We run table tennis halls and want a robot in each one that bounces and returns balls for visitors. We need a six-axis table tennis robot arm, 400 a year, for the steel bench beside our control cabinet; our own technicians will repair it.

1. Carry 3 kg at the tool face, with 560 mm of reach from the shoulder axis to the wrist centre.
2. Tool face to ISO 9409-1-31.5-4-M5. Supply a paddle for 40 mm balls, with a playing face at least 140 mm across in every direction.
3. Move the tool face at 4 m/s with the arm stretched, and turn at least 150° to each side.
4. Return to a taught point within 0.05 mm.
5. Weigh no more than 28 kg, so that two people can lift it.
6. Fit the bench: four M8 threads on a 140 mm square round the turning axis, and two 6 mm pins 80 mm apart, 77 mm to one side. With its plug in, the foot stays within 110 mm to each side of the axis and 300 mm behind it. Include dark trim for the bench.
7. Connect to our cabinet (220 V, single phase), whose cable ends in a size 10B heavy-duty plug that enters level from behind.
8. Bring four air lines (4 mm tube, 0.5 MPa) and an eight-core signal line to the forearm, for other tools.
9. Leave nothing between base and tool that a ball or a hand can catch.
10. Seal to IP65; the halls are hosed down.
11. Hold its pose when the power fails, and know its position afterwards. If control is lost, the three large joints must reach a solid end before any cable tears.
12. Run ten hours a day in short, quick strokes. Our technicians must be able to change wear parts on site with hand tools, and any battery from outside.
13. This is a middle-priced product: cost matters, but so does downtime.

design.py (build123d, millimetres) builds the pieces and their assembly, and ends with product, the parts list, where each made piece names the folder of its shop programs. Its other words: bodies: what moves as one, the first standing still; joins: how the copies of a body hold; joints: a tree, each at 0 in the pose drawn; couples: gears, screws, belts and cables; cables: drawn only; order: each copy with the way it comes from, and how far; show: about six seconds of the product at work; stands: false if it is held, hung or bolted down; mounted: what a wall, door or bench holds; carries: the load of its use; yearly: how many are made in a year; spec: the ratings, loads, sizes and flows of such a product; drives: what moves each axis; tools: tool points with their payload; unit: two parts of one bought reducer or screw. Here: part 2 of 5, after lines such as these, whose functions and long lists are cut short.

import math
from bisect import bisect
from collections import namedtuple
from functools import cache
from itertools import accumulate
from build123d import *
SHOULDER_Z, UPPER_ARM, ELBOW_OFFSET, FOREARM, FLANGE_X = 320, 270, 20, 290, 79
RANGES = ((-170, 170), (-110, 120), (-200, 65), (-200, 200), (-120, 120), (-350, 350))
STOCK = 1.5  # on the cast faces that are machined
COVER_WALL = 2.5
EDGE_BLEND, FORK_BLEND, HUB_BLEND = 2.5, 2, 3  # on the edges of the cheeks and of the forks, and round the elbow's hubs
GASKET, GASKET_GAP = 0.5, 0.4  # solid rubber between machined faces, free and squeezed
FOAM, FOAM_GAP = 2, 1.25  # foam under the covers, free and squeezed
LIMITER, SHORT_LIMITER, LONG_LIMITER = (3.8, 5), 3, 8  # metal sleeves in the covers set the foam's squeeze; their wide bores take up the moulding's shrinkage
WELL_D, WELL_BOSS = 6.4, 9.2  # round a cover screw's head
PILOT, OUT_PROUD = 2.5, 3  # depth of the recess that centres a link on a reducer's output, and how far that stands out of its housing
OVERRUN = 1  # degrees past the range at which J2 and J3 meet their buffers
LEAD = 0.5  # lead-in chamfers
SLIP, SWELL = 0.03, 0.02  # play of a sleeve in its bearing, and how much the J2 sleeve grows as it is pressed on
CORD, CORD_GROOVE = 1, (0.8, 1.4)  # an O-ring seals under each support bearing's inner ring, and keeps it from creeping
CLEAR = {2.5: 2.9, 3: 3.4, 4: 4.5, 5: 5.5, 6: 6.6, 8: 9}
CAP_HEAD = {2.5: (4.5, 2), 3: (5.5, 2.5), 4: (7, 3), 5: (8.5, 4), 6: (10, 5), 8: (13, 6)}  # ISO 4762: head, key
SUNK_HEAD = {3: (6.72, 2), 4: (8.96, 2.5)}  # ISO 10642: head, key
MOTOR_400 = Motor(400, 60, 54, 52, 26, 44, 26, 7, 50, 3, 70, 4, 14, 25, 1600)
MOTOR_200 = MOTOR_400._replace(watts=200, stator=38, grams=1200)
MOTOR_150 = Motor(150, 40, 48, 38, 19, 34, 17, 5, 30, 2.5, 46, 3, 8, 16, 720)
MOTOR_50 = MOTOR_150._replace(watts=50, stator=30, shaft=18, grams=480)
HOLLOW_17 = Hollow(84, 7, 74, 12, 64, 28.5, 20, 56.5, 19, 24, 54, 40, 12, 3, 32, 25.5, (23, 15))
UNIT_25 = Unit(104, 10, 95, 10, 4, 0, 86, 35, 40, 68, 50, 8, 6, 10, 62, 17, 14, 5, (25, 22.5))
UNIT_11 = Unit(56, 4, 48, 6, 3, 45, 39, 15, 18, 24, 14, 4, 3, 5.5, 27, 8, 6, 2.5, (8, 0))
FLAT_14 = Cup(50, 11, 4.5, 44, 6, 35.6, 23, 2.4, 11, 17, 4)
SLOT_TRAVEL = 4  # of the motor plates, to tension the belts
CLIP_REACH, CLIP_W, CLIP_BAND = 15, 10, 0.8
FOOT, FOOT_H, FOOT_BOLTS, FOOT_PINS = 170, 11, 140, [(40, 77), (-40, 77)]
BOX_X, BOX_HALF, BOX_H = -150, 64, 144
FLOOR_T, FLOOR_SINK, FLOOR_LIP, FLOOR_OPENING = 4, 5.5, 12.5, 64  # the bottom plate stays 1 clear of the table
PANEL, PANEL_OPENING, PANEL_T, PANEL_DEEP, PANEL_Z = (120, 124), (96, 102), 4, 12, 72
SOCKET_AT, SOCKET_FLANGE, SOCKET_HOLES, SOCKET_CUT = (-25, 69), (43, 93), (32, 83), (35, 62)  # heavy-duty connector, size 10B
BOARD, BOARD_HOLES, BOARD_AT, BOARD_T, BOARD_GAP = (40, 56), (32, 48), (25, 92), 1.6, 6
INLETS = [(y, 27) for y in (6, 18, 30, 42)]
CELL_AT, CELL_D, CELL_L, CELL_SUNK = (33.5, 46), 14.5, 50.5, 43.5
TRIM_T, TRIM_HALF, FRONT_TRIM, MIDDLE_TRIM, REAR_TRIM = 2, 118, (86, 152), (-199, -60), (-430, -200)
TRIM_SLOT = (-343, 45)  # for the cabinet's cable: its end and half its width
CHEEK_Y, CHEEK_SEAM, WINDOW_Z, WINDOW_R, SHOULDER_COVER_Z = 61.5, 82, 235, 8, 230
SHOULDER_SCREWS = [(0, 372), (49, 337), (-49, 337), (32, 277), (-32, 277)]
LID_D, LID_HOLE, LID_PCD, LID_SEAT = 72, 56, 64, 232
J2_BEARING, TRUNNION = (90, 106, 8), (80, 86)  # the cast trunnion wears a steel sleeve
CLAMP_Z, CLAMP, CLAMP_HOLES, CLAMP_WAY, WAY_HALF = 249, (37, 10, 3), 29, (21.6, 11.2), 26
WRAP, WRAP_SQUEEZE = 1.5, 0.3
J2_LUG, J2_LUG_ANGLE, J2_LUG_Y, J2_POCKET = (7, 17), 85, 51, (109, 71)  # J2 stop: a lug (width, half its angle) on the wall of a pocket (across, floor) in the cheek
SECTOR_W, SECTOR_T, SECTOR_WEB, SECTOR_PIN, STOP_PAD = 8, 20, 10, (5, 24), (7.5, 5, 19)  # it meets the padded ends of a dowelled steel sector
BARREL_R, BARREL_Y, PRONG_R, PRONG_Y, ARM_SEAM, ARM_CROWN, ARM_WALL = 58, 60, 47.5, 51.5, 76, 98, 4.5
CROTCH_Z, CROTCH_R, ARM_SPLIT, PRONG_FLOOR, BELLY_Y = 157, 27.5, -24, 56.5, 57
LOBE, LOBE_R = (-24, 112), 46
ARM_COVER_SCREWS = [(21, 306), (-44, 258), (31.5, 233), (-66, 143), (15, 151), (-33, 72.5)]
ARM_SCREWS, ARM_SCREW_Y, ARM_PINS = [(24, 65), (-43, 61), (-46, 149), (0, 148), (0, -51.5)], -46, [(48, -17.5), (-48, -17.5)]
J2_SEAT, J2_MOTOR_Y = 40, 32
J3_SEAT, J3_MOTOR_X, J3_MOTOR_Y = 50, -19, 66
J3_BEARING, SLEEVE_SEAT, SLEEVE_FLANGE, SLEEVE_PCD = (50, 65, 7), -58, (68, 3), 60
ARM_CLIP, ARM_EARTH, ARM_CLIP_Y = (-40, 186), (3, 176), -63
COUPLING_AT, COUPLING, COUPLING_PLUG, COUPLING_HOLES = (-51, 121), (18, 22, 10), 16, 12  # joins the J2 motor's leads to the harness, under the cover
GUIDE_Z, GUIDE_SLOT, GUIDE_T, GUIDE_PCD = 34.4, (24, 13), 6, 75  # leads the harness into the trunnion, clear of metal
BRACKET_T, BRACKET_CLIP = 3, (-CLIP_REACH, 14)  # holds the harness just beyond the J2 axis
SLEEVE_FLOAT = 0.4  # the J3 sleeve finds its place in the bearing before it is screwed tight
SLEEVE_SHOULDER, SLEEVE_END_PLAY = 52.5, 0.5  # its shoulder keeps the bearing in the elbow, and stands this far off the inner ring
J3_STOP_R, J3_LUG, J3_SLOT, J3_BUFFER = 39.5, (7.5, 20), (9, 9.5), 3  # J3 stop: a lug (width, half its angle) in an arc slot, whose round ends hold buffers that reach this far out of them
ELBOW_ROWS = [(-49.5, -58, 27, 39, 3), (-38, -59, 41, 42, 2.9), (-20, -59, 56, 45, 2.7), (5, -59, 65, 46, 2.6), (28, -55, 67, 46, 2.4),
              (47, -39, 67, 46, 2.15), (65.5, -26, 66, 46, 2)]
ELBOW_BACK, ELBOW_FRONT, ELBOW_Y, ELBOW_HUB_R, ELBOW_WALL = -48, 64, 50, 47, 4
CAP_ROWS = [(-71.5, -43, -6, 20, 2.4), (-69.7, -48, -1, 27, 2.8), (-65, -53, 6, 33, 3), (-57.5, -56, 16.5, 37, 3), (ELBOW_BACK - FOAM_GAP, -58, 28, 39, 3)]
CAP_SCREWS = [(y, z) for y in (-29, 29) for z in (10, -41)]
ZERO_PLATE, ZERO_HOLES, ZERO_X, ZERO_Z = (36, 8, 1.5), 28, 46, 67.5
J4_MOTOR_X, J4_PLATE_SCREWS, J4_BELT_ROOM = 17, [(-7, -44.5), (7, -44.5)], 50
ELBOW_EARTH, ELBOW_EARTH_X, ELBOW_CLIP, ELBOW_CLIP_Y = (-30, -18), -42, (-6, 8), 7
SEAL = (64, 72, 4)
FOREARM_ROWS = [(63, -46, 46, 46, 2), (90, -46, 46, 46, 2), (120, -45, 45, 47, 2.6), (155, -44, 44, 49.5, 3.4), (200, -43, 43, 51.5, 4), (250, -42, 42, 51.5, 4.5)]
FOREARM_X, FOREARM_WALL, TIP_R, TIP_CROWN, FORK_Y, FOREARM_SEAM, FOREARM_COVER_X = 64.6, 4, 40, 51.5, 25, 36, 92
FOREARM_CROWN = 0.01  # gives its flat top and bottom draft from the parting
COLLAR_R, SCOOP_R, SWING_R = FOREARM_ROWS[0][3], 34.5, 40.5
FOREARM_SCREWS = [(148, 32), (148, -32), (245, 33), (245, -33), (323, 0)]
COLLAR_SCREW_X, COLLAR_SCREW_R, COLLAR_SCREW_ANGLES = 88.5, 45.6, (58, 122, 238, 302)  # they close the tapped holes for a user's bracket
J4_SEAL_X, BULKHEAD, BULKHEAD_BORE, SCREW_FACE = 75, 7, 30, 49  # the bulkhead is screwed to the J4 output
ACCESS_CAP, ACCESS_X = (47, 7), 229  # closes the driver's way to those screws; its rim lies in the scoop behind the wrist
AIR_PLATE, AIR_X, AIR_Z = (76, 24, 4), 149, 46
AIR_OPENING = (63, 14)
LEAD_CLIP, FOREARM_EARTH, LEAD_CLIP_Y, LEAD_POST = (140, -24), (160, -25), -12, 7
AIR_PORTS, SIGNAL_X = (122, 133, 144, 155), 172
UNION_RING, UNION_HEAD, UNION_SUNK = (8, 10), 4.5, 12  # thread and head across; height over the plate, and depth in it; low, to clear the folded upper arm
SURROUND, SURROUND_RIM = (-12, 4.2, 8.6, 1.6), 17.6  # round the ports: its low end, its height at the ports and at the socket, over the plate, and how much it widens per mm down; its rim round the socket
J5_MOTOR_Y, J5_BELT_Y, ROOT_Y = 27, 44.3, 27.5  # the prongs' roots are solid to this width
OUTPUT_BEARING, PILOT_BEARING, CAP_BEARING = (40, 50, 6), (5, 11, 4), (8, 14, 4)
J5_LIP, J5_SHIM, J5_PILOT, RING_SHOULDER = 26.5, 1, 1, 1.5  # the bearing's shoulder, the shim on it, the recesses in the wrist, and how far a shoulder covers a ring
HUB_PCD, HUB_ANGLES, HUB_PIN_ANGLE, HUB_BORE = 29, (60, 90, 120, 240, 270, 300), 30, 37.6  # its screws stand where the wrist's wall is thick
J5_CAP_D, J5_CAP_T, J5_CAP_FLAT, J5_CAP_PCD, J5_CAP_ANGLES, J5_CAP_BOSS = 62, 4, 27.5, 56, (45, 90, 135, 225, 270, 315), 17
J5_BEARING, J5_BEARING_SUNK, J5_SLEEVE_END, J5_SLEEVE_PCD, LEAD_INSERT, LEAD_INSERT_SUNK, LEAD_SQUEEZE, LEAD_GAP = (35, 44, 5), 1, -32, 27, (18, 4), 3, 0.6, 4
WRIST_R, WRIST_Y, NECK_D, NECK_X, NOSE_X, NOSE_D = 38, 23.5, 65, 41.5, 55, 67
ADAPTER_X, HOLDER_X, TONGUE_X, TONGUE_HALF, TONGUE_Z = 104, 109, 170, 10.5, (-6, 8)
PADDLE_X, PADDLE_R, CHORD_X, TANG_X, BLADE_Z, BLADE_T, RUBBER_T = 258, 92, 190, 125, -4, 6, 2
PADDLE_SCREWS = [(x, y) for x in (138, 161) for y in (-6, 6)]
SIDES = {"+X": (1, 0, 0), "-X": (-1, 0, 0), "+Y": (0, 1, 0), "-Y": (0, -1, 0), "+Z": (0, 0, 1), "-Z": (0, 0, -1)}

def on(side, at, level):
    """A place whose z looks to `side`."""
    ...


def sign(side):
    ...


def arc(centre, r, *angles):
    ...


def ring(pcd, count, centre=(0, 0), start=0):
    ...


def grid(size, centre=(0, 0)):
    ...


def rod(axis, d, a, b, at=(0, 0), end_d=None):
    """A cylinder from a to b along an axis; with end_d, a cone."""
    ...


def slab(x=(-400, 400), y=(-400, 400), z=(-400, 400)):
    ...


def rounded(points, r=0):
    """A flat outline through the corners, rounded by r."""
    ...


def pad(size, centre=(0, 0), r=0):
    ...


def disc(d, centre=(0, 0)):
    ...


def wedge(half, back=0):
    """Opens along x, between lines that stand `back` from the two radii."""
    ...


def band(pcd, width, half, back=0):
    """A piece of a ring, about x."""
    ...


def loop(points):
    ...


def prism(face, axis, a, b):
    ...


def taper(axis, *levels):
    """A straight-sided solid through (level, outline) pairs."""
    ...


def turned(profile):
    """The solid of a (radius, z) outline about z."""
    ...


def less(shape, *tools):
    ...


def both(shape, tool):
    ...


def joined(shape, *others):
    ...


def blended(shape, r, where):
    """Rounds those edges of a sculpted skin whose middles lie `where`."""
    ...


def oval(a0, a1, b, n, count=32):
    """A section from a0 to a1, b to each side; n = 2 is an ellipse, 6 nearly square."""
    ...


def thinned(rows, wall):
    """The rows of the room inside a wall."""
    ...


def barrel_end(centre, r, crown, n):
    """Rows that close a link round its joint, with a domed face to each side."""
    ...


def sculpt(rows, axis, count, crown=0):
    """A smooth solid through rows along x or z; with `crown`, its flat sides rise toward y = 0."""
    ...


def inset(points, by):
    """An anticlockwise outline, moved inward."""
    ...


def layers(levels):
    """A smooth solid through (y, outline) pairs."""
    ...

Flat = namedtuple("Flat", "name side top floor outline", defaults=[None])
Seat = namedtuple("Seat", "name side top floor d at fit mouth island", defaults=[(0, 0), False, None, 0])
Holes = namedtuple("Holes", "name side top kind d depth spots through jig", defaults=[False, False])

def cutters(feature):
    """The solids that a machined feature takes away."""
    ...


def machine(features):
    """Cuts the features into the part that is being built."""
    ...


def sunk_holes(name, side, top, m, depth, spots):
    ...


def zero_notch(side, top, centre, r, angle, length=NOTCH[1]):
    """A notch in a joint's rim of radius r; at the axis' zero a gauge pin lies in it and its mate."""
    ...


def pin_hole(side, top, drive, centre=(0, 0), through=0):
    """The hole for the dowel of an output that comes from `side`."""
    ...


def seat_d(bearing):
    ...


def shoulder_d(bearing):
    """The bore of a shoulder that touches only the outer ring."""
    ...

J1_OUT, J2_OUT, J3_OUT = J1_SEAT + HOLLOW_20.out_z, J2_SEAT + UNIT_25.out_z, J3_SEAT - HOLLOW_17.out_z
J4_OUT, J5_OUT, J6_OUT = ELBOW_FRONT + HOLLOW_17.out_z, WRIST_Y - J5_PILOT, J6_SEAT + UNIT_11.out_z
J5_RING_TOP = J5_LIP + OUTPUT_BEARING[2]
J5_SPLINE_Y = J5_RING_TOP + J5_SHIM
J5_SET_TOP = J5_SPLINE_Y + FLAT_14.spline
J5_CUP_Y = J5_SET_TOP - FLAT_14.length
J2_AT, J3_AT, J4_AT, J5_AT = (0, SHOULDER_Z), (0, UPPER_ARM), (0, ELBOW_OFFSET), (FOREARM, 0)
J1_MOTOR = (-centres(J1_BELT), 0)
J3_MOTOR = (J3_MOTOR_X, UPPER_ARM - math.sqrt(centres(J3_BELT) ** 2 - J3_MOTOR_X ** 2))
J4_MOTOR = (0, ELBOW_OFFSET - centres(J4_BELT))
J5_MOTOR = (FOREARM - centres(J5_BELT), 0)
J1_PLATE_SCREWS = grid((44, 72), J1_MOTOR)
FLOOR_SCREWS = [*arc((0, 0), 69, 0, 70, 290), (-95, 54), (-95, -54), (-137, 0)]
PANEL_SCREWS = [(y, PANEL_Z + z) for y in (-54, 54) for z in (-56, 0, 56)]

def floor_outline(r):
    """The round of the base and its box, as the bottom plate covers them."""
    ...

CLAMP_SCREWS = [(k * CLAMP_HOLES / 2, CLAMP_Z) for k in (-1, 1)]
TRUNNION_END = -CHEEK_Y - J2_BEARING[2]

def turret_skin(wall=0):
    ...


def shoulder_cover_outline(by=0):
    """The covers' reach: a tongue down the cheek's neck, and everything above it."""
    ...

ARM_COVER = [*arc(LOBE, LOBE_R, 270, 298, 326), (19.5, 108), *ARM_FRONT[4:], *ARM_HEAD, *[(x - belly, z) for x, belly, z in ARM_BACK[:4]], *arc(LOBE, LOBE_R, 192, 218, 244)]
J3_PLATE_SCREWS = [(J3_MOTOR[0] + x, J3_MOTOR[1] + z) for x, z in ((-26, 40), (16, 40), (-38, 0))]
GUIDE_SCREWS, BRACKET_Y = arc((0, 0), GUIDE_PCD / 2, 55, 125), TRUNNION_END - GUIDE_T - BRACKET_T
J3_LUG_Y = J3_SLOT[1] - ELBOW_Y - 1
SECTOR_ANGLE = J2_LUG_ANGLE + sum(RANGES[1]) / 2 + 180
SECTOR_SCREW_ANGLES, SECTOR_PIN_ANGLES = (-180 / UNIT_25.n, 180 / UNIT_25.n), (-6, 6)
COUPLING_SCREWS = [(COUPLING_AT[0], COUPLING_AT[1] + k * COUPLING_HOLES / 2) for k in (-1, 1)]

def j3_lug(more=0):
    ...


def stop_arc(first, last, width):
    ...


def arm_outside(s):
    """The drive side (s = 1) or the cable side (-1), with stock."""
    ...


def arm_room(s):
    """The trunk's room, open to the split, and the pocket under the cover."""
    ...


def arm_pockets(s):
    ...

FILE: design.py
@cache
def upper_arm_cuts():
    h, u, m = HOLLOW_17, UNIT_25, MOTOR_400
    return [
        Flat("cover face", "+Y", ARM_SEAM + STOCK, ARM_SEAM),
        Seat("J2 reducer seat", "+Y", BARREL_Y, J2_SEAT, u.od, fit=True, mouth=BARREL_Y),
        Seat("J2 motor pilot", "+Y", J2_SEAT, J2_MOTOR_Y - 2, m.pilot_d, fit=True),
        zero_notch("+Y", BARREL_Y, (0, 0), BARREL_R, 180),
        Seat("J3 reducer bore", "+Y", J3_SEAT + 12, J3_SEAT - 2, h.body, J3_AT, True),
        *[Seat("motor plate pad", "+Y", J3_MOTOR_Y + STOCK, J3_MOTOR_Y, 14, at) for at in J3_PLATE_SCREWS],
        Holes("cover screws", "+Y", ARM_SEAM, "tap", 3, 7, ARM_COVER_SCREWS),
        Holes("J3 motor plate", "+Y", J3_MOTOR_Y, "tap", 4, 8, J3_PLATE_SCREWS),
        Holes("J2 reducer flange", "+Y", J2_SEAT, "tap", u.m, 9.5, ring(u.pcd, u.n), True),
        Holes("stop pins", "+Y", J2_SEAT, "ream", SECTOR_PIN[0], 6.5, arc((0, 0), u.pcd / 2, *(SECTOR_ANGLE + a for a in SECTOR_PIN_ANGLES))),
        Holes("J2 motor", "+Y", J2_SEAT, "tap", m.screw, 9.5, ring(m.pcd, 4, start=45), True),
        Flat("split face", "-Y", ARM_SPLIT - STOCK, ARM_SPLIT),
        Seat("J2 motor face", "-Y", J2_MOTOR_Y - STOCK, J2_MOTOR_Y, 84),
        Seat("J3 reducer seat", "-Y", J3_SEAT - STOCK, J3_SEAT, h.od + 4, J3_AT),
        zero_notch("-Y", PRONG_Y, J3_AT, ELBOW_HUB_R, 135),
        Holes("side screws", "-Y", ARM_SPLIT, "tap", 4, 9, ARM_SCREWS),
        Holes("side pins", "-Y", ARM_SPLIT, "ream", 4, 6.5, ARM_PINS),
        Holes("J3 reducer flange", "-Y", J3_SEAT, "tap", 3, 8, ring(h.pcd, h.n, J3_AT)),
    ]


def make_upper_arm():
    with BuildPart() as arm:
        add(arm_outside(1))
        add([arm_room(1), *arm_pockets(1)], mode=Mode.SUBTRACT)
        machine(upper_arm_cuts())
    return arm.part


@cache
def cable_prong_cuts():
    return [
        Flat("split face", "+Y", ARM_SPLIT + STOCK, ARM_SPLIT),
        Holes("side screws", "+Y", ARM_SPLIT, "drill", CLEAR[4], ARM_SPLIT - ARM_SCREW_Y + 1, ARM_SCREWS, True),
        Holes("side pins", "+Y", ARM_SPLIT, "ream", 4, 6.5, ARM_PINS),
        Flat("stop lug's top", "+Y", J3_LUG_Y + STOCK, J3_LUG_Y, j3_lug(12)),
        Flat("stop lug", "+Y", J3_LUG_Y, 0.3 - PRONG_Y, (j3_lug(14) - j3_lug()).faces()[0]),
        Flat("cover face", "-Y", -ARM_SEAM - STOCK, -ARM_SEAM),
        Seat("trunnion end", "-Y", TRUNNION_END - STOCK, TRUNNION_END, J2_BEARING[0] + 8),
        Seat("trunnion", "-Y", TRUNNION_END, -CHEEK_Y, J2_BEARING[0] + 26, fit=True, island=TRUNNION[1]),
        Seat("sleeve face", "-Y", SLEEVE_SEAT - STOCK, SLEEVE_SEAT, SLEEVE_FLANGE[0] + 1, J3_AT),
        Seat("sleeve bore", "-Y", SLEEVE_SEAT, 1 - PRONG_Y, SLEEVE_SHOULDER + SLEEVE_FLOAT, J3_AT, mouth=SLEEVE_SEAT),
        *[Seat("clip pad", "-Y", ARM_CLIP_Y - STOCK, ARM_CLIP_Y, 13, at) for at in (ARM_CLIP, ARM_EARTH)],
        Flat("coupling pad", "-Y", ARM_CLIP_Y - STOCK, ARM_CLIP_Y, pad((COUPLING[0], COUPLING[1] + 8), COUPLING_AT, 5)),
        Holes("screw head", "-Y", -BARREL_Y - 1, "counterbore", 12, BARREL_Y + 1 + ARM_SCREW_Y, ARM_SCREWS[:1]),
        Holes("screw heads", "-Y", -BARREL_Y - 1, "counterbore", 8, BARREL_Y + 1 + ARM_SCREW_Y, ARM_SCREWS[1:]),
        Holes("cover screws", "-Y", -ARM_SEAM, "tap", 3, 7, ARM_COVER_SCREWS),
        Holes("sleeve", "-Y", SLEEVE_SEAT, "tap", 3, -SLEEVE_SEAT - PRONG_Y, ring(SLEEVE_PCD, 8, J3_AT, 22.5), True),
        Holes("clip and earth", "-Y", ARM_CLIP_Y, "tap", 4, 7.8, [ARM_CLIP, ARM_EARTH]),
        Holes("coupling", "-Y", ARM_CLIP_Y, "tap", 3, 6.8, COUPLING_SCREWS),
        Holes("harness guide", "-Y", TRUNNION_END, "tap", 3, 7.8, GUIDE_SCREWS),
    ]


def make_cable_prong():
    with BuildPart() as prong:
        add(arm_outside(-1))
        add([arm_room(-1), *arm_pockets(-1)], mode=Mode.SUBTRACT)
        machine(cable_prong_cuts())
    return prong.part


# ================================================================ elbow
J3_WALL_Y = J3_OUT - 7
J3_FACES = (RANGES[2][0] - 90 - J3_LUG[1] - OVERRUN, RANGES[2][1] - 90 + J3_LUG[1] + OVERRUN)  # of the two buffers
J3_SLOT_ENDS = [face + k * math.degrees(J3_BUFFER / J3_STOP_R) for face, k in zip(J3_FACES, (-1, 1))]


@cache
def elbow_outside():
    hubs = [rod("Y", 2 * ELBOW_HUB_R + 1, s * 24, s * (ELBOW_Y + STOCK), end_d=2 * ELBOW_HUB_R - 0.2) for s in (1, -1)]
    mark = prism(pad((ZERO_PLATE[1] + 2, ZERO_PLATE[0] + 2), (ZERO_X, 0), 4), "Z", 58, ZERO_Z + 1)
    body = joined(sculpt(ELBOW_ROWS, "X", 11), *hubs)
    return joined(body.fillet(HUB_BLEND, body.faces().filter_by(GeomType.CONE).edges().filter_by(GeomType.BSPLINE)), mark)


def elbow_recess():
    """The cast hollow for the J3 reducer's flange and body."""
    return [rod("Y", HOLLOW_17.od - 2, 40.5, ELBOW_Y + 3, end_d=HOLLOW_17.od - 1), rod("Y", HOLLOW_17.body - 3, J3_OUT + PILOT + STOCK, 41, end_d=HOLLOW_17.body - 2),
            rod("Y", HOLLOW_17.out_d - 4, J3_OUT + 2, 41, end_d=HOLLOW_17.out_d - 3)]


@cache
def elbow_room():
    rows = thinned(ELBOW_ROWS, ELBOW_WALL)
    inside = both(sculpt([(rows[0][0] - 2, *rows[0][1:]), *rows[1:]], "X", 11), slab((-60, ELBOW_FRONT - 12), (-38, 34)))
    ledge = slab((J4_MOTOR_X + 3 - STOCK, J4_MOTOR_X + 14), (-13, 13), (-70, J4_PLATE_SCREWS[0][1] + 5))
    earth = prism(pad((20, 10), (ELBOW_EARTH[0] - 5, ELBOW_EARTH[1]), 4), "X", ELBOW_EARTH_X - STOCK, ELBOW_EARTH_X + 11)
    post = rod("Y", 8.6, ELBOW_CLIP_Y - STOCK, J3_WALL_Y + 1, ELBOW_CLIP, 11)
    solid = [rod("Y", 76, J3_WALL_Y, 60), post, ledge, earth, *[rod("X", 8.4, -60, ELBOW_BACK + 12, at) for at in CAP_SCREWS]]
    return joined(less(inside, *solid), rod("X", HOLLOW_17.body - 2 * STOCK, 40, ELBOW_FRONT + 3, J4_AT), rod("Y", 54, -30, -ELBOW_Y - 3))


@cache
def elbow_cuts():
    h, output = HOLLOW_17, ring(HOLLOW_17.out_pcd, HOLLOW_17.out_n)
    return [
        Flat("drive face", "+Y", ELBOW_Y + STOCK, ELBOW_Y),
        Seat("room for the flange", "+Y", ELBOW_Y, 39, h.od + 2, mouth=ELBOW_Y),
        Seat("seal", "+Y", 39, 39 - SEAL[2], SEAL[1], fit=True, mouth=39),
        Seat("room for the body", "+Y", 39 - SEAL[2], J3_OUT + PILOT, h.body + 2),
        Seat("J3 pilot", "+Y", J3_OUT + PILOT, J3_OUT, h.out_d, fit=True, mouth=J3_OUT + PILOT),
        pin_hole("+Y", J3_OUT, h),
        zero_notch("+Y", ELBOW_Y, (0, 0), ELBOW_HUB_R, 135),
        Seat("room for the input shaft", "+Y", J3_OUT, J3_OUT - 2, h.shaft + 2),
        Holes("J3 output", "+Y", J3_OUT, "drill", CLEAR[3], 7, output, True),
        Flat("cable face", "-Y", -ELBOW_Y - STOCK, -ELBOW_Y),
        Seat("support bearing", "-Y", -ELBOW_Y, J3_BEARING[2] - ELBOW_Y, seat_d(J3_BEARING), fit=True, mouth=-ELBOW_Y),
        Seat("bearing relief", "-Y", J3_BEARING[2] - ELBOW_Y, J3_BEARING[2] + 1 - ELBOW_Y, 60),
        Flat("stop slot", "-Y", -ELBOW_Y, J3_SLOT[1] - ELBOW_Y, stop_arc(*J3_SLOT_ENDS, J3_SLOT[0])),
        Seat("clip post", "-Y", ELBOW_CLIP_Y - STOCK, ELBOW_CLIP_Y, 23, ELBOW_CLIP),
        Holes("clip", "-Y", ELBOW_CLIP_Y, "tap", 4, 8, [ELBOW_CLIP], jig=True),
        Holes("screw heads", "-Y", J3_WALL_Y, "counterbore", 6, 3.2, output),
        Flat("reducer seat", "+X", ELBOW_FRONT + STOCK, ELBOW_FRONT),
        Seat("J4 reducer bore", "+X", ELBOW_FRONT, ELBOW_FRONT - h.depth - 0.5, h.body, J4_AT, True, ELBOW_FRONT),
        Seat("room for the belt", "+X", ELBOW_FRONT - h.depth - 0.5, J4_MOTOR_X + 3, J4_BELT_ROOM, J4_AT),
        zero_notch("+X", ELBOW_FRONT, J4_AT, COLLAR_R, 0),
        Holes("J4 reducer flange", "+X", ELBOW_FRONT, "tap", 3, 8, ring(h.pcd, h.n, J4_AT)),
        Flat("cap face", "-X", ELBOW_BACK - STOCK, ELBOW_BACK),
        Flat("motor plate ledge", "-X", J4_MOTOR_X - 12, J4_MOTOR_X + 3, pad((34, 16), (0, -45.5), 6.5)),
        Flat("earth boss", "-X", ELBOW_EARTH_X - STOCK, ELBOW_EARTH_X, pad((20, 24), (ELBOW_EARTH[0] + 5, ELBOW_EARTH[1]), 5)),
        Holes("earth", "-X", ELBOW_EARTH_X, "tap", 4, 6.3, [ELBOW_EARTH]),
        Holes("cap", "-X", ELBOW_BACK, "tap", 3, 7, CAP_SCREWS),
        Flat("zero plate pad", "+Z", ZERO_Z + 1, ZERO_Z, pad((24, 56), (ZERO_X, 0), 10)),
        Holes("zero plate", "+Z", ZERO_Z, "tap", 2.5, 4.5, [(ZERO_X, k * ZERO_HOLES / 2) for k in (-1, 1)]),
        Holes("motor plate", "-X", J4_MOTOR_X + 3, "tap", 4, 6, J4_PLATE_SCREWS, jig=True),
    ]


def make_elbow():
    with BuildPart() as elbow:
        add(elbow_outside())
        add([elbow_room(), *elbow_recess()], mode=Mode.SUBTRACT)
        machine(elbow_cuts())
    return elbow.part


# ================================================================ forearm
J5_PLATE_SCREWS = grid((16, 54), J5_MOTOR)
AIR_SCREWS = grid((AIR_PLATE[0] - 8, AIR_PLATE[1] - 8), (AIR_X, 0))
BULKHEAD_X = J4_OUT + BULKHEAD
J5_CAP_SCREWS, J5_BEARING_Y = arc(J5_AT, J5_CAP_PCD / 2, *J5_CAP_ANGLES), -FORK_Y - J5_BEARING_SUNK - J5_BEARING[2]
J5_SPRING_FITTED = FORK_Y + J5_BEARING_SUNK - WRIST_Y


@cache
def forearm_skin(wall=0):
    rows = thinned([*FOREARM_ROWS, (FOREARM, -TIP_R, TIP_R, TIP_CROWN, 5)], wall)[:-1]
    return sculpt([*rows, *barrel_end(FOREARM, TIP_R - wall, TIP_CROWN - wall, 5)], "X", 26, FOREARM_CROWN)


def forearm_cover_outline(less_by=0):
    """The covers' reach: a round end toward the elbow, and everything beyond."""
    x = FOREARM_COVER_X + less_by
    face = rounded([(x, -22 + less_by / 2), (x + 36, -50 + less_by), (350, -50), (350, 50), (x + 36, 50 - less_by), (x, 22 - less_by / 2)])
    return face.fillet_2d(26 - less_by, [v for v in face.vertices() if v.X < x + 1])


def scoop(s, more=0):
    """The way of the wrist's nose, as it swings to the end of its range."""
    r = SCOOP_R + more
    section = (disc(2 * r) + pad((2 * r, 90), (0, -45 * s))).faces()[0]
    return Pos(FOREARM, 0, 0) * Rot(0, -RANGES[4][1] * s, 0) * prism(section, "X", -more, 90)


@cache
def fork_void():
    tips = [rod("Y", 2 * SWING_R, s * FORK_Y, s * 60, J5_AT) for s in (1, -1)]
    void = joined(rod("Y", 2 * SWING_R, -FORK_Y, FORK_Y, J5_AT), scoop(1), scoop(-1))
    return less(void, *tips)


@cache
def forearm_outside():
    rise = taper("Z", *[(z, pad((AIR_PLATE[0] + more, AIR_PLATE[1] + more), (AIR_X, 0), 4)) for z, more in ((38, 2.6), (AIR_Z + STOCK, 1.6))])
    return joined(blended(less(forearm_skin(), fork_void()), FORK_BLEND, lambda p: p.X > J5_MOTOR[0]), rise)


def forearm_window(more=0):
    half = [(103, 14), (122, 28), (160, 32.5), (214, 32.5), (232, 19), (244, 19)]
    corners = [*[(x, -z) for x, z in half], *half[::-1]]
    return rounded(inset(corners, -more), 6) if more else (rounded(corners, 6) - [disc(8.4, at) for at in FOREARM_SCREWS[:2]]).faces()[0]


@cache
def forearm_room():
    """Every boss in it runs out to the top or the bottom wall, so that its core leaves a box that parts level."""
    inside = both(forearm_skin(FOREARM_WALL), slab((BULKHEAD_X + STOCK, 244), (4 - FOREARM_SEAM, FOREARM_SEAM - 4)))
    pads = [slab((J5_MOTOR[0] - 14, J5_MOTOR[0] + 14), (16, J5_MOTOR_Y + STOCK), (s * 22, s * 50)) for s in (1, -1)]
    bosses = [prism(pad((8.4, 28.4), (x, z + math.copysign(10, z)), 4.1), "Y", s * 25, s * 40) for x, z in FOREARM_SCREWS[:4] for s in (1, -1)]
    bosses += [rod("Z", 7, AIR_Z - 8.5, AIR_Z, at) for at in AIR_SCREWS]
    post = prism(pad((FOREARM_EARTH[0] - LEAD_CLIP[0] + 11, 40), ((LEAD_CLIP[0] + FOREARM_EARTH[0]) / 2, LEAD_CLIP[1] - 15), 5), "Y", LEAD_CLIP_Y, LEAD_CLIP_Y - LEAD_POST)
    root = slab((ACCESS_X - 2, 250), (-ROOT_Y, ROOT_Y))
    windows = [prism(forearm_window(), "Y", s * ROOT_Y, s * (FOREARM_SEAM + 3)) for s in (1, -1)]
    face, bore = J4_OUT - PILOT - STOCK, BULKHEAD_BORE / 2 - STOCK
    collar = on("+X", (0, 0), 0) * turned([(0, 61), (41.5, 61), (41.5, J4_SEAL_X - 2), (31.5, J4_SEAL_X + 1), (31.5, face), (25.5, face), (25, J4_OUT - STOCK),
                                           (bore, J4_OUT - STOCK), (bore, BULKHEAD_X + 6), (0, BULKHEAD_X + 6)])
    return less(joined(less(inside, scoop(1, FOREARM_WALL), scoop(-1, FOREARM_WALL), *bosses, post, root), *windows, collar), *pads)


def forearm_seats():
    """The covers' room, with stock."""
    return [taper("Y", (s * (FOREARM_SEAM + STOCK), forearm_cover_outline(STOCK + 0.5)), (s * 56, forearm_cover_outline(STOCK))) for s in (1, -1)]


def air_opening():
    return pad(AIR_OPENING, (AIR_X - 1, 0), 6)

@cache
def forearm_cuts():
    h = HOLLOW_17
    covers = [cut for side in ("+Y", "-Y") for cut in (
        Flat("cover seat", side, sign(side) * TIP_CROWN, sign(side) * FOREARM_SEAM, forearm_cover_outline()),
        Holes("cover screws", side, sign(side) * FOREARM_SEAM, "tap", 3, 6, FOREARM_SCREWS))]
    return [
        *covers,
        Seat("J5 drive bore", "+Y", FOREARM_SEAM, J5_LIP, FLAT_14.od, J5_AT, True, FOREARM_SEAM),
        Seat("drive bearing's shoulder", "+Y", J5_LIP, FORK_Y - 1, shoulder_d(OUTPUT_BEARING), J5_AT),
        Seat("support bearing", "+Y", -FORK_Y, J5_BEARING_Y, seat_d(J5_BEARING), J5_AT, True, -FORK_Y),
        Flat("motor plate pads", "+Y", FOREARM_SEAM, J5_MOTOR_Y, pad((46, 64), J5_MOTOR, 5)),
        zero_notch("+Y", FOREARM_SEAM, J5_AT, WRIST_R, 270, FOREARM_SEAM - FORK_Y + 0.5),
        Holes("J5 cap", "+Y", FOREARM_SEAM, "tap", 3, 7, J5_CAP_SCREWS),
        Holes("J5 motor plate", "+Y", J5_MOTOR_Y, "tap", 3, 7, J5_PLATE_SCREWS),
        Seat("support bearing's shoulder", "-Y", -FOREARM_SEAM, J5_BEARING_Y + 1, shoulder_d(J5_BEARING), J5_AT),
        Flat("collar face", "-X", FOREARM_ROWS[0][0], FOREARM_X),
        Seat("room for the flange", "-X", FOREARM_X, J4_SEAL_X, h.od + 2, mouth=FOREARM_X),
        Seat("seal", "-X", J4_SEAL_X, J4_SEAL_X + SEAL[2], SEAL[1], fit=True, mouth=J4_SEAL_X),
        Seat("room for the body", "-X", J4_SEAL_X + SEAL[2], J4_OUT - PILOT, h.body + 2),
        Seat("J4 pilot", "-X", J4_OUT - PILOT, J4_OUT, h.out_d, fit=True, mouth=J4_OUT - PILOT),
        Seat("guide tube", "-X", J4_OUT, BULKHEAD_X + 2, BULKHEAD_BORE, fit=True),
        Holes("J4 output", "-X", J4_OUT, "drill", CLEAR[h.out_m], BULKHEAD + 2, ring(h.out_pcd, h.out_n), True),
        pin_hole("-X", J4_OUT, h),
        zero_notch("-X", FOREARM_X, (0, 0), COLLAR_R, 0),
        Seat("screw face", "+X", BULKHEAD_X + STOCK, BULKHEAD_X, SCREW_FACE),
        Seat("cap seat", "+X", FOREARM - 30, ACCESS_X, ACCESS_CAP[0], fit=True),
        Seat("way for the driver", "+X", ACCESS_X, ACCESS_X - 3, ACCESS_CAP[0] - 1),
        Flat("air plate face", "+Z", AIR_Z + STOCK, AIR_Z, pad((104, 52), (AIR_X, 0), 11)),
        Flat("air plate opening", "+Z", AIR_Z, 37, air_opening()),
        Holes("air plate", "+Z", AIR_Z, "tap", 2.5, 4.3, AIR_SCREWS),
        Holes("clip and earth", "+Y", LEAD_CLIP_Y, "tap", 4, LEAD_POST, [LEAD_CLIP, FOREARM_EARTH], True, True),
    ]


COLLAR_SCREWS = [Rot(angle, 0, 0) * Pos(COLLAR_SCREW_X, 0, COLLAR_SCREW_R) for angle in COLLAR_SCREW_ANGLES]
COLLAR_HOLE = Holes("bracket", "+Z", 0, "tap", 4, 9.5, [(0, 0)])


def make_forearm():
    head = SUNK_HEAD[4][0] / 2 + 0.02
    hole = joined(turned([(0, 1), (head + 1, 1), (0, -head)]), *cutters(COLLAR_HOLE))
    with BuildPart() as forearm:
        add(forearm_outside())
        add(forearm_seats(), mode=Mode.SUBTRACT)
        add(forearm_room(), mode=Mode.SUBTRACT)
        machine(forearm_cuts())
        add([place * hole for place in COLLAR_SCREWS], mode=Mode.SUBTRACT)
    return forearm.part


# ================================================================ moulded covers
# Each is its outside, less its room and its screw wells; a knurled limiter is pressed into each well.
Shell = namedtuple("Shell", "side rim outside room screws seat")


def screw_wells(side, spots, rim, seat):
    """Sunk holes for M3 cap screws, with their heads at `seat`."""
    deep, r = abs(seat - rim), LIMITER[1] / 2 - 0.04
    well = turned([(0, -deep - 1), (r - 0.01, -deep - 1), (r + deep / 100, 0), (WELL_D / 2, 0), (WELL_D / 2 + 0.7, 26), (0, 26)])
    return [on(side, at, seat) * well for at in spots]


def screw_bosses(side, spots, rim):
    return [rod(side[1], WELL_BOSS, rim - 2 * sign(side), rim + 28 * sign(side), at, WELL_BOSS + 1.2) for at in spots]


def shell_part(shell, gate=None):
    with BuildPart() as cover:
        add(shell.outside)
        if gate:  # a flat on the underside of a curved rim, where the gate is cut off
            add(prism(pad((4.5, 2), (gate[0], gate[1] + 1)), shell.side, shell.rim, shell.rim + sign(shell.side) * 2.5))
        add(shell.room, mode=Mode.SUBTRACT)
        add(screw_wells(shell.side, shell.screws, shell.rim, shell.seat), mode=Mode.SUBTRACT)
    return cover.part


SHOULDER_RIM, ARM_RIM, FOREARM_RIM, CAP_RIM = CHEEK_SEAM + FOAM_GAP, ARM_SEAM + FOAM_GAP, FOREARM_SEAM + FOAM_GAP, ELBOW_BACK - FOAM_GAP
SHOULDER_SEAT, ARM_SEAT, FOREARM_SEAT, CAP_SEAT = CHEEK_SEAM + SHORT_LIMITER, ARM_SEAM + LONG_LIMITER, FOREARM_SEAM + SHORT_LIMITER, ELBOW_BACK - SHORT_LIMITER
ARM_GATE, CAP_GATE = (LOBE[0], LOBE[1] - LOBE_R + 0.1), (0, CAP_ROWS[-1][1] - 0.2)


@cache
def shoulder_shell():
    reach = lambda by, y: taper("Y", (y, shoulder_cover_outline(by)), (104, shoulder_cover_outline(by + 0.6)))
    outside = both(turret_skin(), reach(0.4, SHOULDER_RIM))
    room = both(turret_skin(COVER_WALL), reach(0.4 + COVER_WALL, SHOULDER_RIM - 1))
    return Shell("+Y", SHOULDER_RIM, outside, less(room, *screw_bosses("+Y", SHOULDER_SCREWS, SHOULDER_RIM)), SHOULDER_SCREWS, SHOULDER_SEAT)


def make_shoulder_cover():
    return shell_part(shoulder_shell())


@cache
def arm_shell(s):
    def dome(wall, past):
        turns = [math.radians(a) for a in (0, 7, 17, 29, 42, 55, 68, 81)]
        high, wide = ARM_CROWN - ARM_RIM - wall + past, 28 - wall
        return layers([(s * (ARM_RIM - past + high * math.sin(t) ** 0.8), inset(ARM_COVER, 0.3 + wall + wide * (1 - math.cos(t) ** 0.9) + 1.5 * t)) for t in turns])
    side = "+Y" if s > 0 else "-Y"
    room = less(dome(COVER_WALL, 1), *screw_bosses(side, ARM_COVER_SCREWS, s * ARM_RIM))
    return Shell(side, s * ARM_RIM, dome(0, 0), room, ARM_COVER_SCREWS, s * ARM_SEAT)


def make_belt_cover():
    return shell_part(arm_shell(1), ARM_GATE)


def make_harness_cover():
    with BuildPart() as cover:
        add(make_belt_cover())
        mirror(about=Plane.XZ, mode=Mode.REPLACE)
    return cover.part


@cache
def forearm_shell():
    reach = lambda by, y: taper("Y", (y, forearm_cover_outline(by)), (56, forearm_cover_outline(by + 0.5)))
    outside = both(forearm_skin(), reach(0.4, FOREARM_RIM))
    room = both(forearm_skin(2), reach(2.4, FOREARM_RIM - 1))
    return Shell("+Y", FOREARM_RIM, outside, less(room, *screw_bosses("+Y", FOREARM_SCREWS, FOREARM_RIM)), FOREARM_SCREWS, FOREARM_SEAT)


def make_forearm_cover():
    return shell_part(forearm_shell())


@cache
def cap_shell():
    shift = (COVER_WALL - 0.2, 1.9, 1.4, 1, 1)
    inner = [(x + by, z0 + w, z1 - w, b - w, n) for (x, z0, z1, b, n), by, w in zip(CAP_ROWS, shift, (0.6, 1.6, 2.2, 2.4, 2.4))]
    room = less(sculpt(inner, "X", 9), *screw_bosses("-X", CAP_SCREWS, CAP_RIM))
    return Shell("-X", CAP_RIM, sculpt(CAP_ROWS, "X", 9), room, CAP_SCREWS, CAP_SEAT)


def make_elbow_cap():
    return shell_part(cap_shell(), CAP_GATE)


def make_port_surround():
    """It slopes from the forearm's skin up to the fittings, and grips the air plate's screws by their heads; z = 0 is the plate's top."""
    (low, ports, socket, run), at, wide = SURROUND, (SIGNAL_X, 0), UNION_RING[1] + 0.8
    outline = lambda more: pad([size + more for size in AIR_PLATE[:2]], (AIR_X, 0), 2)
    outside = joined(taper("Z", (low, outline(run * (ports - low) - 3)), (ports, outline(-3))),
                     rod("Z", SURROUND_RIM + run * (socket - low), low, socket, at, SURROUND_RIM))
    plate_room = taper("Z", (low - 1, outline(0.6 + 0.4 * (1 - low))), (0, outline(0.6)))
    unions = prism(pad((AIR_PORTS[-1] - AIR_PORTS[0] + wide, wide), ((AIR_PORTS[0] + AIR_PORTS[-1]) / 2, 0), wide / 2 - 0.01), "Z", -1, 12)
    heads = [rod("Z", CAP_HEAD[2.5][0], -1, 12, spot_at) for spot_at in AIR_SCREWS]
    with BuildPart() as surround:
        add(less(outside, Pos(0, 0, -AIR_TOP) * forearm_skin(-0.4), plate_room, unions, rod("Z", 18.9, -1, 3.2, at), rod("Z", 15, -1, 12, at), *heads))
    return surround.part


# ================================================================ flat pieces
def plate(face, thickness, features=()):
    with BuildPart() as sheet:
        extrude(face, amount=thickness, dir=(0, 0, 1))
        machine(features)
    return sheet.part


def pierced(face, d, spots):
    return (face - [disc(d, at) for at in spots]).faces()[0]


def slot(at, width, turn=0):
    return Pos(*at) * Rot(0, 0, turn) * pad((width + SLOT_TRAVEL, width), r=width / 2 - 0.01)


def rim_points(shell, count=60):
    """The outline of a cover's rim, seen along its pull."""
    keep = [i for i in range(3) if i != "XYZ".index(shell.side[1])]
    rim = shell.outside.faces().filter_by(GeomType.PLANE).sort_by(Axis((0, 0, 0), SIDES[shell.side]))[0].outer_wire()
    points = [tuple(tuple(rim.position_at(k / count))[i] for i in keep) for k in range(count)]
    turn = sum(p[0] * q[1] - p[1] * q[0] for p, q in zip(points, points[1:] + points[:1]))
    return points if turn > 0 else points[::-1]


def gasket_outline(points, spots):
    """A band 3.5 wide just inside the rim, with an eye at each screw."""
    outer, inner = Face(loop(inset(points, 0.3))), Face(loop(inset(points, 3.8)))
    return pierced(outer - (inner - [disc(10, at) for at in spots]), LIMITER[1] + 0.1, spots)


def shoulder_gasket_outline():
    return gasket_outline(rim_points(shoulder_shell(), 72), SHOULDER_SCREWS)


def arm_gasket_outline():
    return gasket_outline(inset(ARM_COVER, 0.3), ARM_COVER_SCREWS)


def forearm_gasket_outline():
    return gasket_outline(rim_points(forearm_shell(), 44), FOREARM_SCREWS)


def cap_gasket_outline():
    return gasket_outline(oval(*CAP_ROWS[-1][1:])[::-1], [(z, y) for y, z in CAP_SCREWS])


def panel_gasket_outline():
    return pierced(pad(PANEL, r=4) - pad([size + 1 for size in PANEL_OPENING], r=7), CLEAR[4], PANEL_HOLES)


def socket_gasket_outline():
    return pierced(pad(SOCKET_FLANGE, r=4) - pad(SOCKET_CUT, r=3), CLEAR[4], grid(SOCKET_HOLES))


def bottom_gasket_outline():
    return pierced(bottom_plate_outline() - floor_outline(FLOOR_OPENING), CLEAR[4], FLOOR_SCREWS)


def air_gasket_outline():
    return (air_plate_outline() - air_opening()).faces()[0]


def lid_gasket_outline():
    return pierced(disc(LID_D) - disc(LID_HOLE + 0.2), CLEAR[3], ring(LID_PCD, 4, start=45))


def nose_gasket_outline():
    return (disc(NECK_D) - disc(UNIT_11.od + 0.2)).faces()[0]


def make_nose_gasket():
    return plate(nose_gasket_outline(), GASKET)


def make_lid_gasket():
    return plate(lid_gasket_outline(), GASKET)


def make_socket_gasket():
    return plate(socket_gasket_outline(), GASKET)


def make_bottom_gasket():
    return plate(bottom_gasket_outline(), GASKET)


def make_air_gasket():
    return plate(air_gasket_outline(), GASKET)


def make_shoulder_gasket():
    return plate(shoulder_gasket_outline(), FOAM)


def make_arm_gasket():
    return plate(arm_gasket_outline(), FOAM)


def make_forearm_gasket():
    return plate(forearm_gasket_outline(), FOAM)


def make_cap_gasket():
    return plate(cap_gasket_outline(), FOAM)


def make_panel_gasket():
    return plate(panel_gasket_outline(), GASKET)


def on_panel(spots):
    """From the base's (y, z) to the connector plate, as seen from inside."""
    return [(y, z - PANEL_Z) for y, z in spots]


PANEL_X = BOX_X - GASKET_GAP - PANEL_T
PANEL_HOLES, EARTH_AT = on_panel(PANEL_SCREWS), (-2, 116)


def connector_plate_outline():
    return (pad(PANEL, r=4) - pad(SOCKET_CUT, on_panel([SOCKET_AT])[0], 3)).faces()[0]


def connector_plate_cuts():
    """A flange, and a boss that reaches into the base's opening and keeps the screws' holes blind."""
    y, z = (size / 2 - 2 for size in PANEL_OPENING)
    notch = (INLETS[0][0] - 7, INLETS[0][1] + 6.5 - PANEL_Z)
    boss = rounded([(-y, -z), (notch[0], -z), notch, (y, notch[1]), (y, z), (-y, z)], 5)
    inside = lambda name, m, depth, spots, through=False: Holes(name, "+Z", PANEL_DEEP, "tap", m, depth, on_panel(spots), through)
    return [Holes("socket", "-Z", 0, "tap", 4, 6.7, on_panel(grid(SOCKET_HOLES, SOCKET_AT))),
            Flat("flange", "+Z", PANEL_DEEP, PANEL_T, (pad((170, 170)) - boss).faces()[0]),
            Holes("flange screws", "+Z", PANEL_T, "drill", CLEAR[4], PANEL_T, PANEL_HOLES, True), Holes("air inlets", "+Z", PANEL_T, "tap", UNION_RING[0], PANEL_T, on_panel(INLETS), True),
            inside("board", 3, 6.8, grid(BOARD_HOLES, BOARD_AT)), inside("earth", 4, 6.3, [EARTH_AT]), inside("cell holder", 20, PANEL_DEEP, [CELL_AT], True)]


def make_connector_plate():
    return plate(connector_plate_outline(), PANEL_DEEP, connector_plate_cuts())


# The drive's peak of 137 N m presses a pad with 22 MPa. In a crash at speed the sector's pins and screws shear, at about 27 kN, before the lug breaks.
SECTOR_HALF = 180 - (RANGES[1][1] - RANGES[1][0]) / 2 - OVERRUN - J2_LUG[1]  # to a pad's face
SECTOR_SCREWS, SECTOR_PINS = (arc((0, 0), UNIT_25.pcd / 2, *angles) for angles in (SECTOR_SCREW_ANGLES, SECTOR_PIN_ANGLES))


def j2_stop_outline():
    return band(UNIT_25.pcd, SECTOR_W, SECTOR_HALF, STOP_PAD[1])


def j2_stop_cuts():
    return [Flat("room for the screws' heads", "+Z", SECTOR_T, SECTOR_WEB, wedge(24)), Holes("screws", "+Z", SECTOR_WEB, "drill", CLEAR[4], SECTOR_WEB, SECTOR_SCREWS, True, True),
            Holes("pins", "+Z", SECTOR_WEB, "ream", SECTOR_PIN[0], SECTOR_WEB, SECTOR_PINS, True, True)]


def make_j2_stop():
    return plate(j2_stop_outline(), SECTOR_T, j2_stop_cuts())


def make_stop_pad():
    return plate(pad(STOP_PAD[:2]), STOP_PAD[2])


def make_stop_buffer():
    """Its face looks along y; its round back fills the slot's end."""
    wide = J3_SLOT[0] - 0.3
    back = (disc(wide, (0, -J3_BUFFER)) - pad((wide + 1, wide), (0, wide / 2 - J3_BUFFER))) + pad((wide, J3_BUFFER), (0, -J3_BUFFER / 2))
    return plate(back.faces()[0], J3_SLOT[1] - 0.3)


def harness_clamp_outline(more=0):
    return pad([size + more for size in CLAMP[:2]], (0, CLAMP_Z), (CLAMP[1] + more) / 2 - 0.1)


def harness_clamp_cuts():
    return [f._replace(jig=True) for f in sunk_holes("screws", "+Z", CLAMP[2], 3, CLAMP[2], CLAMP_SCREWS)]


def make_harness_clamp():
    return plate(harness_clamp_outline(), CLAMP[2], harness_clamp_cuts())


def make_clamp_wrap():
    free = [size + 2 * WRAP_SQUEEZE for size in CLAMP_WAY]
    return plate((pad(free, r=WRAP + 1) - pad([size - 2 * WRAP for size in free], r=1)).faces()[0], CLAMP[1])


def harness_guide_outline():
    inner, outer = MOTOR_400.encoder_d + 2, J2_BEARING[0] - 1
    return (Rot(0, 0, 90) * band((outer + inner) / 2, (outer - inner) / 2, 44) - pad(GUIDE_SLOT, (0, (TRUNNION[0] - GUIDE_SLOT[1]) / 2), 4)).faces()[0]


def harness_guide_cuts():
    return [Holes("screws", "+Z", GUIDE_T, "drill", CLEAR[3], GUIDE_T, GUIDE_SCREWS, True, True)]


def make_harness_guide():
    return plate(harness_guide_outline(), GUIDE_T, harness_guide_cuts())


def harness_bracket_outline():
    """A U that bridges the J2 encoder and leaves the guide's slot open."""
    (x, z), low, high, gap = GUIDE_SCREWS[0], BRACKET_CLIP[1] - CLIP_W / 2 - 1, BRACKET_CLIP[1] + CLIP_W / 2, GUIDE_SLOT[0] / 2 + 1
    half = [(x, low), (x + 5, high), (x + 5, z + 5), (gap, z + 5), (gap, high + 3), (gap - 3, high)]
    return pierced(rounded([*half, *[(-u, v) for u, v in half[::-1]]], 2.5), CLEAR[3], GUIDE_SCREWS)


def harness_bracket_cuts():
    return [Holes("clip", "+Z", BRACKET_T, "tap", 4, BRACKET_T, [BRACKET_CLIP], True, True)]


def make_harness_bracket():
    return plate(harness_bracket_outline(), BRACKET_T, harness_bracket_cuts())


def bottom_plate_outline():
    return floor_outline(74.7)


def bottom_plate_cuts():
    # the screws' heads are sunk from below
    return [f._replace(jig=True) for f in sunk_holes("screws", "-Z", 0, 4, FLOOR_T, FLOOR_SCREWS)]


def make_bottom_plate():
    return plate(bottom_plate_outline(), FLOOR_T, bottom_plate_cuts())


def front_trim_outline():
    return pad((FRONT_TRIM[1] - FRONT_TRIM[0], 2 * TRIM_HALF), (sum(FRONT_TRIM) / 2, 0), 6)


def trim_outline(half):
    return rounded([*half[::-1], *[(x, -y) for x, y in half]], 4)


def middle_trim_outline():
    foot, box = FOOT / 2 + 2, BOX_HALF + 6
    return trim_outline([(MIDDLE_TRIM[0], TRIM_HALF), (MIDDLE_TRIM[1], TRIM_HALF), (MIDDLE_TRIM[1], foot), (-foot, foot), (-foot, box), (BOX_X - 2, box)])


def rear_trim_outline():
    return trim_outline([TRIM_SLOT, (REAR_TRIM[0], TRIM_SLOT[1]), (REAR_TRIM[0], TRIM_HALF), (REAR_TRIM[1], TRIM_HALF)])


def make_front_trim():
    return plate(front_trim_outline(), TRIM_T)


def make_middle_trim():
    return plate(middle_trim_outline(), TRIM_T)


def make_rear_trim():
    return plate(rear_trim_outline(), TRIM_T)


def zero_plate_outline():
    return pierced(pad(ZERO_PLATE[:2], r=3.5), CLEAR[2.5], [(k * ZERO_HOLES / 2, 0) for k in (-1, 1)])


def make_zero_plate():
    return plate(zero_plate_outline(), ZERO_PLATE[2])


def air_plate_outline():
    return pierced(pad(AIR_PLATE[:2], (AIR_X, 0), 2), CLEAR[2.5], AIR_SCREWS)


def air_plate_cuts():
    t = AIR_PLATE[2]
    return [Holes("air ports", "+Z", t, "tap", UNION_RING[0], t, [(x, 0) for x in AIR_PORTS], True, True), Holes("signal socket", "+Z", t, "tap", 12, t, [(SIGNAL_X, 0)], True, True)]


def make_air_plate():
    return plate(air_plate_outline(), AIR_PLATE[2], air_plate_cuts())


def from_motor(spots, motor):
    return [(u - motor[0], v - motor[1]) for u, v in spots]


def motor_plate_outline(outline, motor, spots, m, turn):
    """A plate round a motor's pilot, with a slot at each of its screws."""
    return (outline - disc(motor.pilot_d + 0.3) - [slot(at, CLEAR[m], turn) for at in spots]).faces()[0]


def motor_plate_cuts(motor, thickness):
    return [Holes("motor", "+Z", thickness, "tap", motor.screw, thickness, ring(motor.pcd, 4, start=45), True, True)]


def j1_plate_outline():
    return motor_plate_outline(pad((62, 90), r=4), MOTOR_400, from_motor(J1_PLATE_SCREWS, J1_MOTOR), 4, 0)


def j1_plate_cuts():
    return motor_plate_cuts(MOTOR_400, 4)


def j3_plate_outline():
    outline = rounded([(-24, -30), (24, -30), (30, -24), (30, 24), (22.5, 32), (22.5, 48), (-32.5, 48), (-32.5, 15), (-44, 8), (-44, -8), (-30, -16), (-30, -24)], 2)
    return motor_plate_outline(outline, MOTOR_200, from_motor(J3_PLATE_SCREWS, J3_MOTOR), 4, 90)


def j3_plate_cuts():
    return motor_plate_cuts(MOTOR_200, 4)


def j4_plate_outline():
    """Its slots let the motor in by 3, so that the slack belt passes over the big pulley's teeth."""
    outline = rounded([(-20.5, 20.5), (-20.5, -20), (-12, -32.5), (12, -32.5), (20.5, -20), (20.5, 20.5)], 2)
    return motor_plate_outline(outline, MOTOR_150, [(u, v - 1) for u, v in from_motor(J4_PLATE_SCREWS, J4_MOTOR)], 4, 90)


def j4_plate_cuts():
    return motor_plate_cuts(MOTOR_150, 3)


def j5_plate_outline():
    return motor_plate_outline(pad((41, 62), r=6), MOTOR_50, from_motor(J5_PLATE_SCREWS, J5_MOTOR), 3, 0)


def j5_plate_cuts():
    return motor_plate_cuts(MOTOR_50, 3)


def make_j1_plate():
    return plate(j1_plate_outline(), 4, j1_plate_cuts())


def make_j3_plate():
    return plate(j3_plate_outline(), 4, j3_plate_cuts())


def make_j4_plate():
    return plate(j4_plate_outline(), 3, j4_plate_cuts())


def make_j5_plate():
    return plate(j5_plate_outline(), 3, j5_plate_cuts())


CHORD_Y = math.sqrt(PADDLE_R ** 2 - (PADDLE_X - CHORD_X) ** 2)


def blade_outline():
    with BuildSketch() as blade:
        with BuildLine():
            ThreePointArc((CHORD_X, -CHORD_Y), (PADDLE_X + PADDLE_R, 0), (CHORD_X, CHORD_Y))
            RadiusArc((CHORD_X, CHORD_Y), (TANG_X + 12, TONGUE_HALF + 1), 110)
            Polyline((TANG_X + 12, TONGUE_HALF + 1), (TANG_X, TONGUE_HALF), (TANG_X, -TONGUE_HALF), (TANG_X + 12, -TONGUE_HALF - 1))
            RadiusArc((TANG_X + 12, -TONGUE_HALF - 1), (CHORD_X, -CHORD_Y), 110)
        make_face()
    return pierced(blade.sketch.face(), CLEAR[4], PADDLE_SCREWS)


def rubber_outline():
    return (disc(2 * PADDLE_R, (PADDLE_X, 0)) - pad((100, 300), (CHORD_X - 50, 0))).faces()[0]


def clamp_outline():
    return pad((TONGUE_X - TANG_X - 2, 2 * TONGUE_HALF), ((TONGUE_X + TANG_X + 2) / 2, 0), 3)


def clamp_cuts():
    return [Holes("paddle screws", "+Z", 4, "tap", 4, 4, PADDLE_SCREWS, True, True)]


def make_blade():
    return plate(blade_outline(), BLADE_T)


def make_rubber():
    return plate(rubber_outline(), RUBBER_T)


def make_paddle_clamp():
    return plate(clamp_outline(), 4, clamp_cuts())


def make_edge_tape():
    tape = disc(2 * PADDLE_R + 1, (PADDLE_X, 0)) - disc(2 * PADDLE_R, (PADDLE_X, 0)) - pad((100, 300), (CHORD_X - 50, 0))
    return plate(tape.faces()[0], BLADE_T + 2 * RUBBER_T)


def make_battery_board():
    return plate(pierced(pad(BOARD), 3.2, grid(BOARD_HOLES)), BOARD_T)


# ================================================================ turned pieces
# Outlines are (radius, z): `outside` runs from the low end up, and so does `bore`; `groove` is the radius and the middle of an O-ring's.
Round = namedtuple("Round", "outside bore groove", defaults=[None])


def round_part(shape, features=()):
    low, high = shape.outside[0][1], shape.outside[-1][1]
    with BuildPart() as piece:
        bore = shape.bore or [(0, high)]
        add(turned([*shape.outside, *bore[::-1], *[(0, low)] * (bore[0][0] == 0)]))
        if shape.groove:
            (r, z), (deep, wide) = shape.groove, CORD_GROOVE
            add(turned(grid((2 * deep, wide), (r, z))), mode=Mode.SUBTRACT)
        machine(features)
    return piece.part


def sleeve_shape(bearing, bore, length, flange_d, flange):
    """A flanged trunnion with a shoulder; z = 0 is under the flange."""
    r, b, s, step = (bearing[0] - SLIP) / 2, bore / 2, SLEEVE_SHOULDER / 2, length - bearing[2] - SLEEVE_END_PLAY
    return Round([(flange_d / 2, -flange), (flange_d / 2, 0), (s, 0), (s, step - 0.3), (s - 0.3, step), (r, step), (r, length - LEAD), (r - LEAD, length)],
                 [(b + 1, -flange), (b, 1 - flange), (b, length - 1), (b + 1, length)], (r, length - bearing[2] / 2))


def trunnion_sleeve_shape():
    """0.06 tight on the cast trunnion, and turned so much smaller that it still slips into its bearing when it has swelled."""
    r, b, length = (J2_BEARING[0] - SLIP - SWELL) / 2, TRUNNION[1] / 2 - 0.03, J2_BEARING[2]
    return Round([(r, 0), (r, length - 2 * LEAD), (r - LEAD, length)], [(b + LEAD, 0), (b, 2 * LEAD), (b, length)], (r, length / 2))


def wrist_sleeve_shape():
    """z = 0 is the face on the wrist; the leads' insert is squeezed into its bore, as far as the step."""
    r, b, length = (J5_BEARING[0] - SLIP) / 2, LEAD_INSERT[0] / 2 - LEAD_SQUEEZE, -J5_SLEEVE_END - J5_OUT
    step = length - LEAD_INSERT_SUNK
    return Round([(r - LEAD, 0), (r, LEAD), (r, length)], [(b, 0), (b - 1, 1), (b - 1, step), (b, step), (b, length - 1), (b + LEAD_SQUEEZE, length)], (r, -J5_BEARING_Y - J5_BEARING[2] / 2 - J5_OUT))


J2_SLEEVE, J5_SLEEVE = trunnion_sleeve_shape(), wrist_sleeve_shape()
J3_SLEEVE = sleeve_shape(J3_BEARING, 43, J3_BEARING[2] - ELBOW_Y - SLEEVE_SEAT, *SLEEVE_FLANGE)
J3_SLEEVE_CUTS = [Holes("flange", "-Z", -SLEEVE_FLANGE[1], "drill", CLEAR[3], SLEEVE_FLANGE[1], ring(SLEEVE_PCD, 8, start=22.5), True)]
J5_SLEEVE_SCREWS = ring(J5_SLEEVE_PCD, 4, start=45)
J5_SLEEVE_CUTS = [Holes("screws", "+Z", -J5_SLEEVE_END - J5_OUT, "drill", CLEAR[3], -J5_SLEEVE_END - J5_OUT, J5_SLEEVE_SCREWS, True)]

# The J5 drive's pieces are drawn along z, from the wrist's centre.
PILOT_BEARING_Y, CAP_BEARING_TOP, J5_CAP_TOP = J5_CUP_Y - PILOT_BEARING[2] / 2, J5_SET_TOP + CAP_BEARING[2], FOREARM_SEAM + J5_CAP_T
HUB_SCREWS, HUB_PIN = arc((0, 0), HUB_PCD / 2, *HUB_ANGLES), arc((0, 0), HUB_PCD / 2, HUB_PIN_ANGLE)
CUP_SCREWS, SPLINE_SCREWS = ring(FLAT_14.boss_pcd, FLAT_14.n), ring(FLAT_14.pcd, FLAT_14.n)

def hub_shape():
    """Its collar nips the bearing's inner ring on a matched spacer; the input's pilot bearing stands half out of its floor and centres the cup."""
    r, b, p, top, relief = OUTPUT_BEARING[0] / 2, HUB_BORE / 2, PILOT_BEARING[1] / 2 - 0.005, J5_SPLINE_Y - 0.3, PILOT_BEARING_Y - LEAD
    return Round([(r - LEAD, J5_OUT), (r, J5_OUT + LEAD), (r, J5_RING_TOP), (r + RING_SHOULDER, J5_RING_TOP), (r + RING_SHOULDER, top)],
                 [(0, relief), (p - 1, relief), (p - 1, PILOT_BEARING_Y), (p, PILOT_BEARING_Y), (p, J5_CUP_Y - 0.3), (p + 0.3, J5_CUP_Y), (b, J5_CUP_Y), (b, top)])


def j5_cap_shape():
    """It is centred by the circular spline, which it holds against turning."""
    r, b, top = FLAT_14.od / 2 + 0.01, CAP_BEARING[1] / 2 - 0.005, CAP_BEARING_TOP + LEAD
    return Round([(J5_CAP_D / 2, FOREARM_SEAM), (J5_CAP_D / 2, J5_CAP_TOP), (J5_CAP_BOSS / 2, J5_CAP_TOP), (J5_CAP_BOSS / 2, top)],
                 [(r + LEAD, FOREARM_SEAM), (r, FOREARM_SEAM + LEAD), (r, J5_SET_TOP), (b + 0.3, J5_SET_TOP), (b, J5_SET_TOP + 0.3), (b, CAP_BEARING_TOP), (b - 0.8, CAP_BEARING_TOP), (b - 0.8, top)])
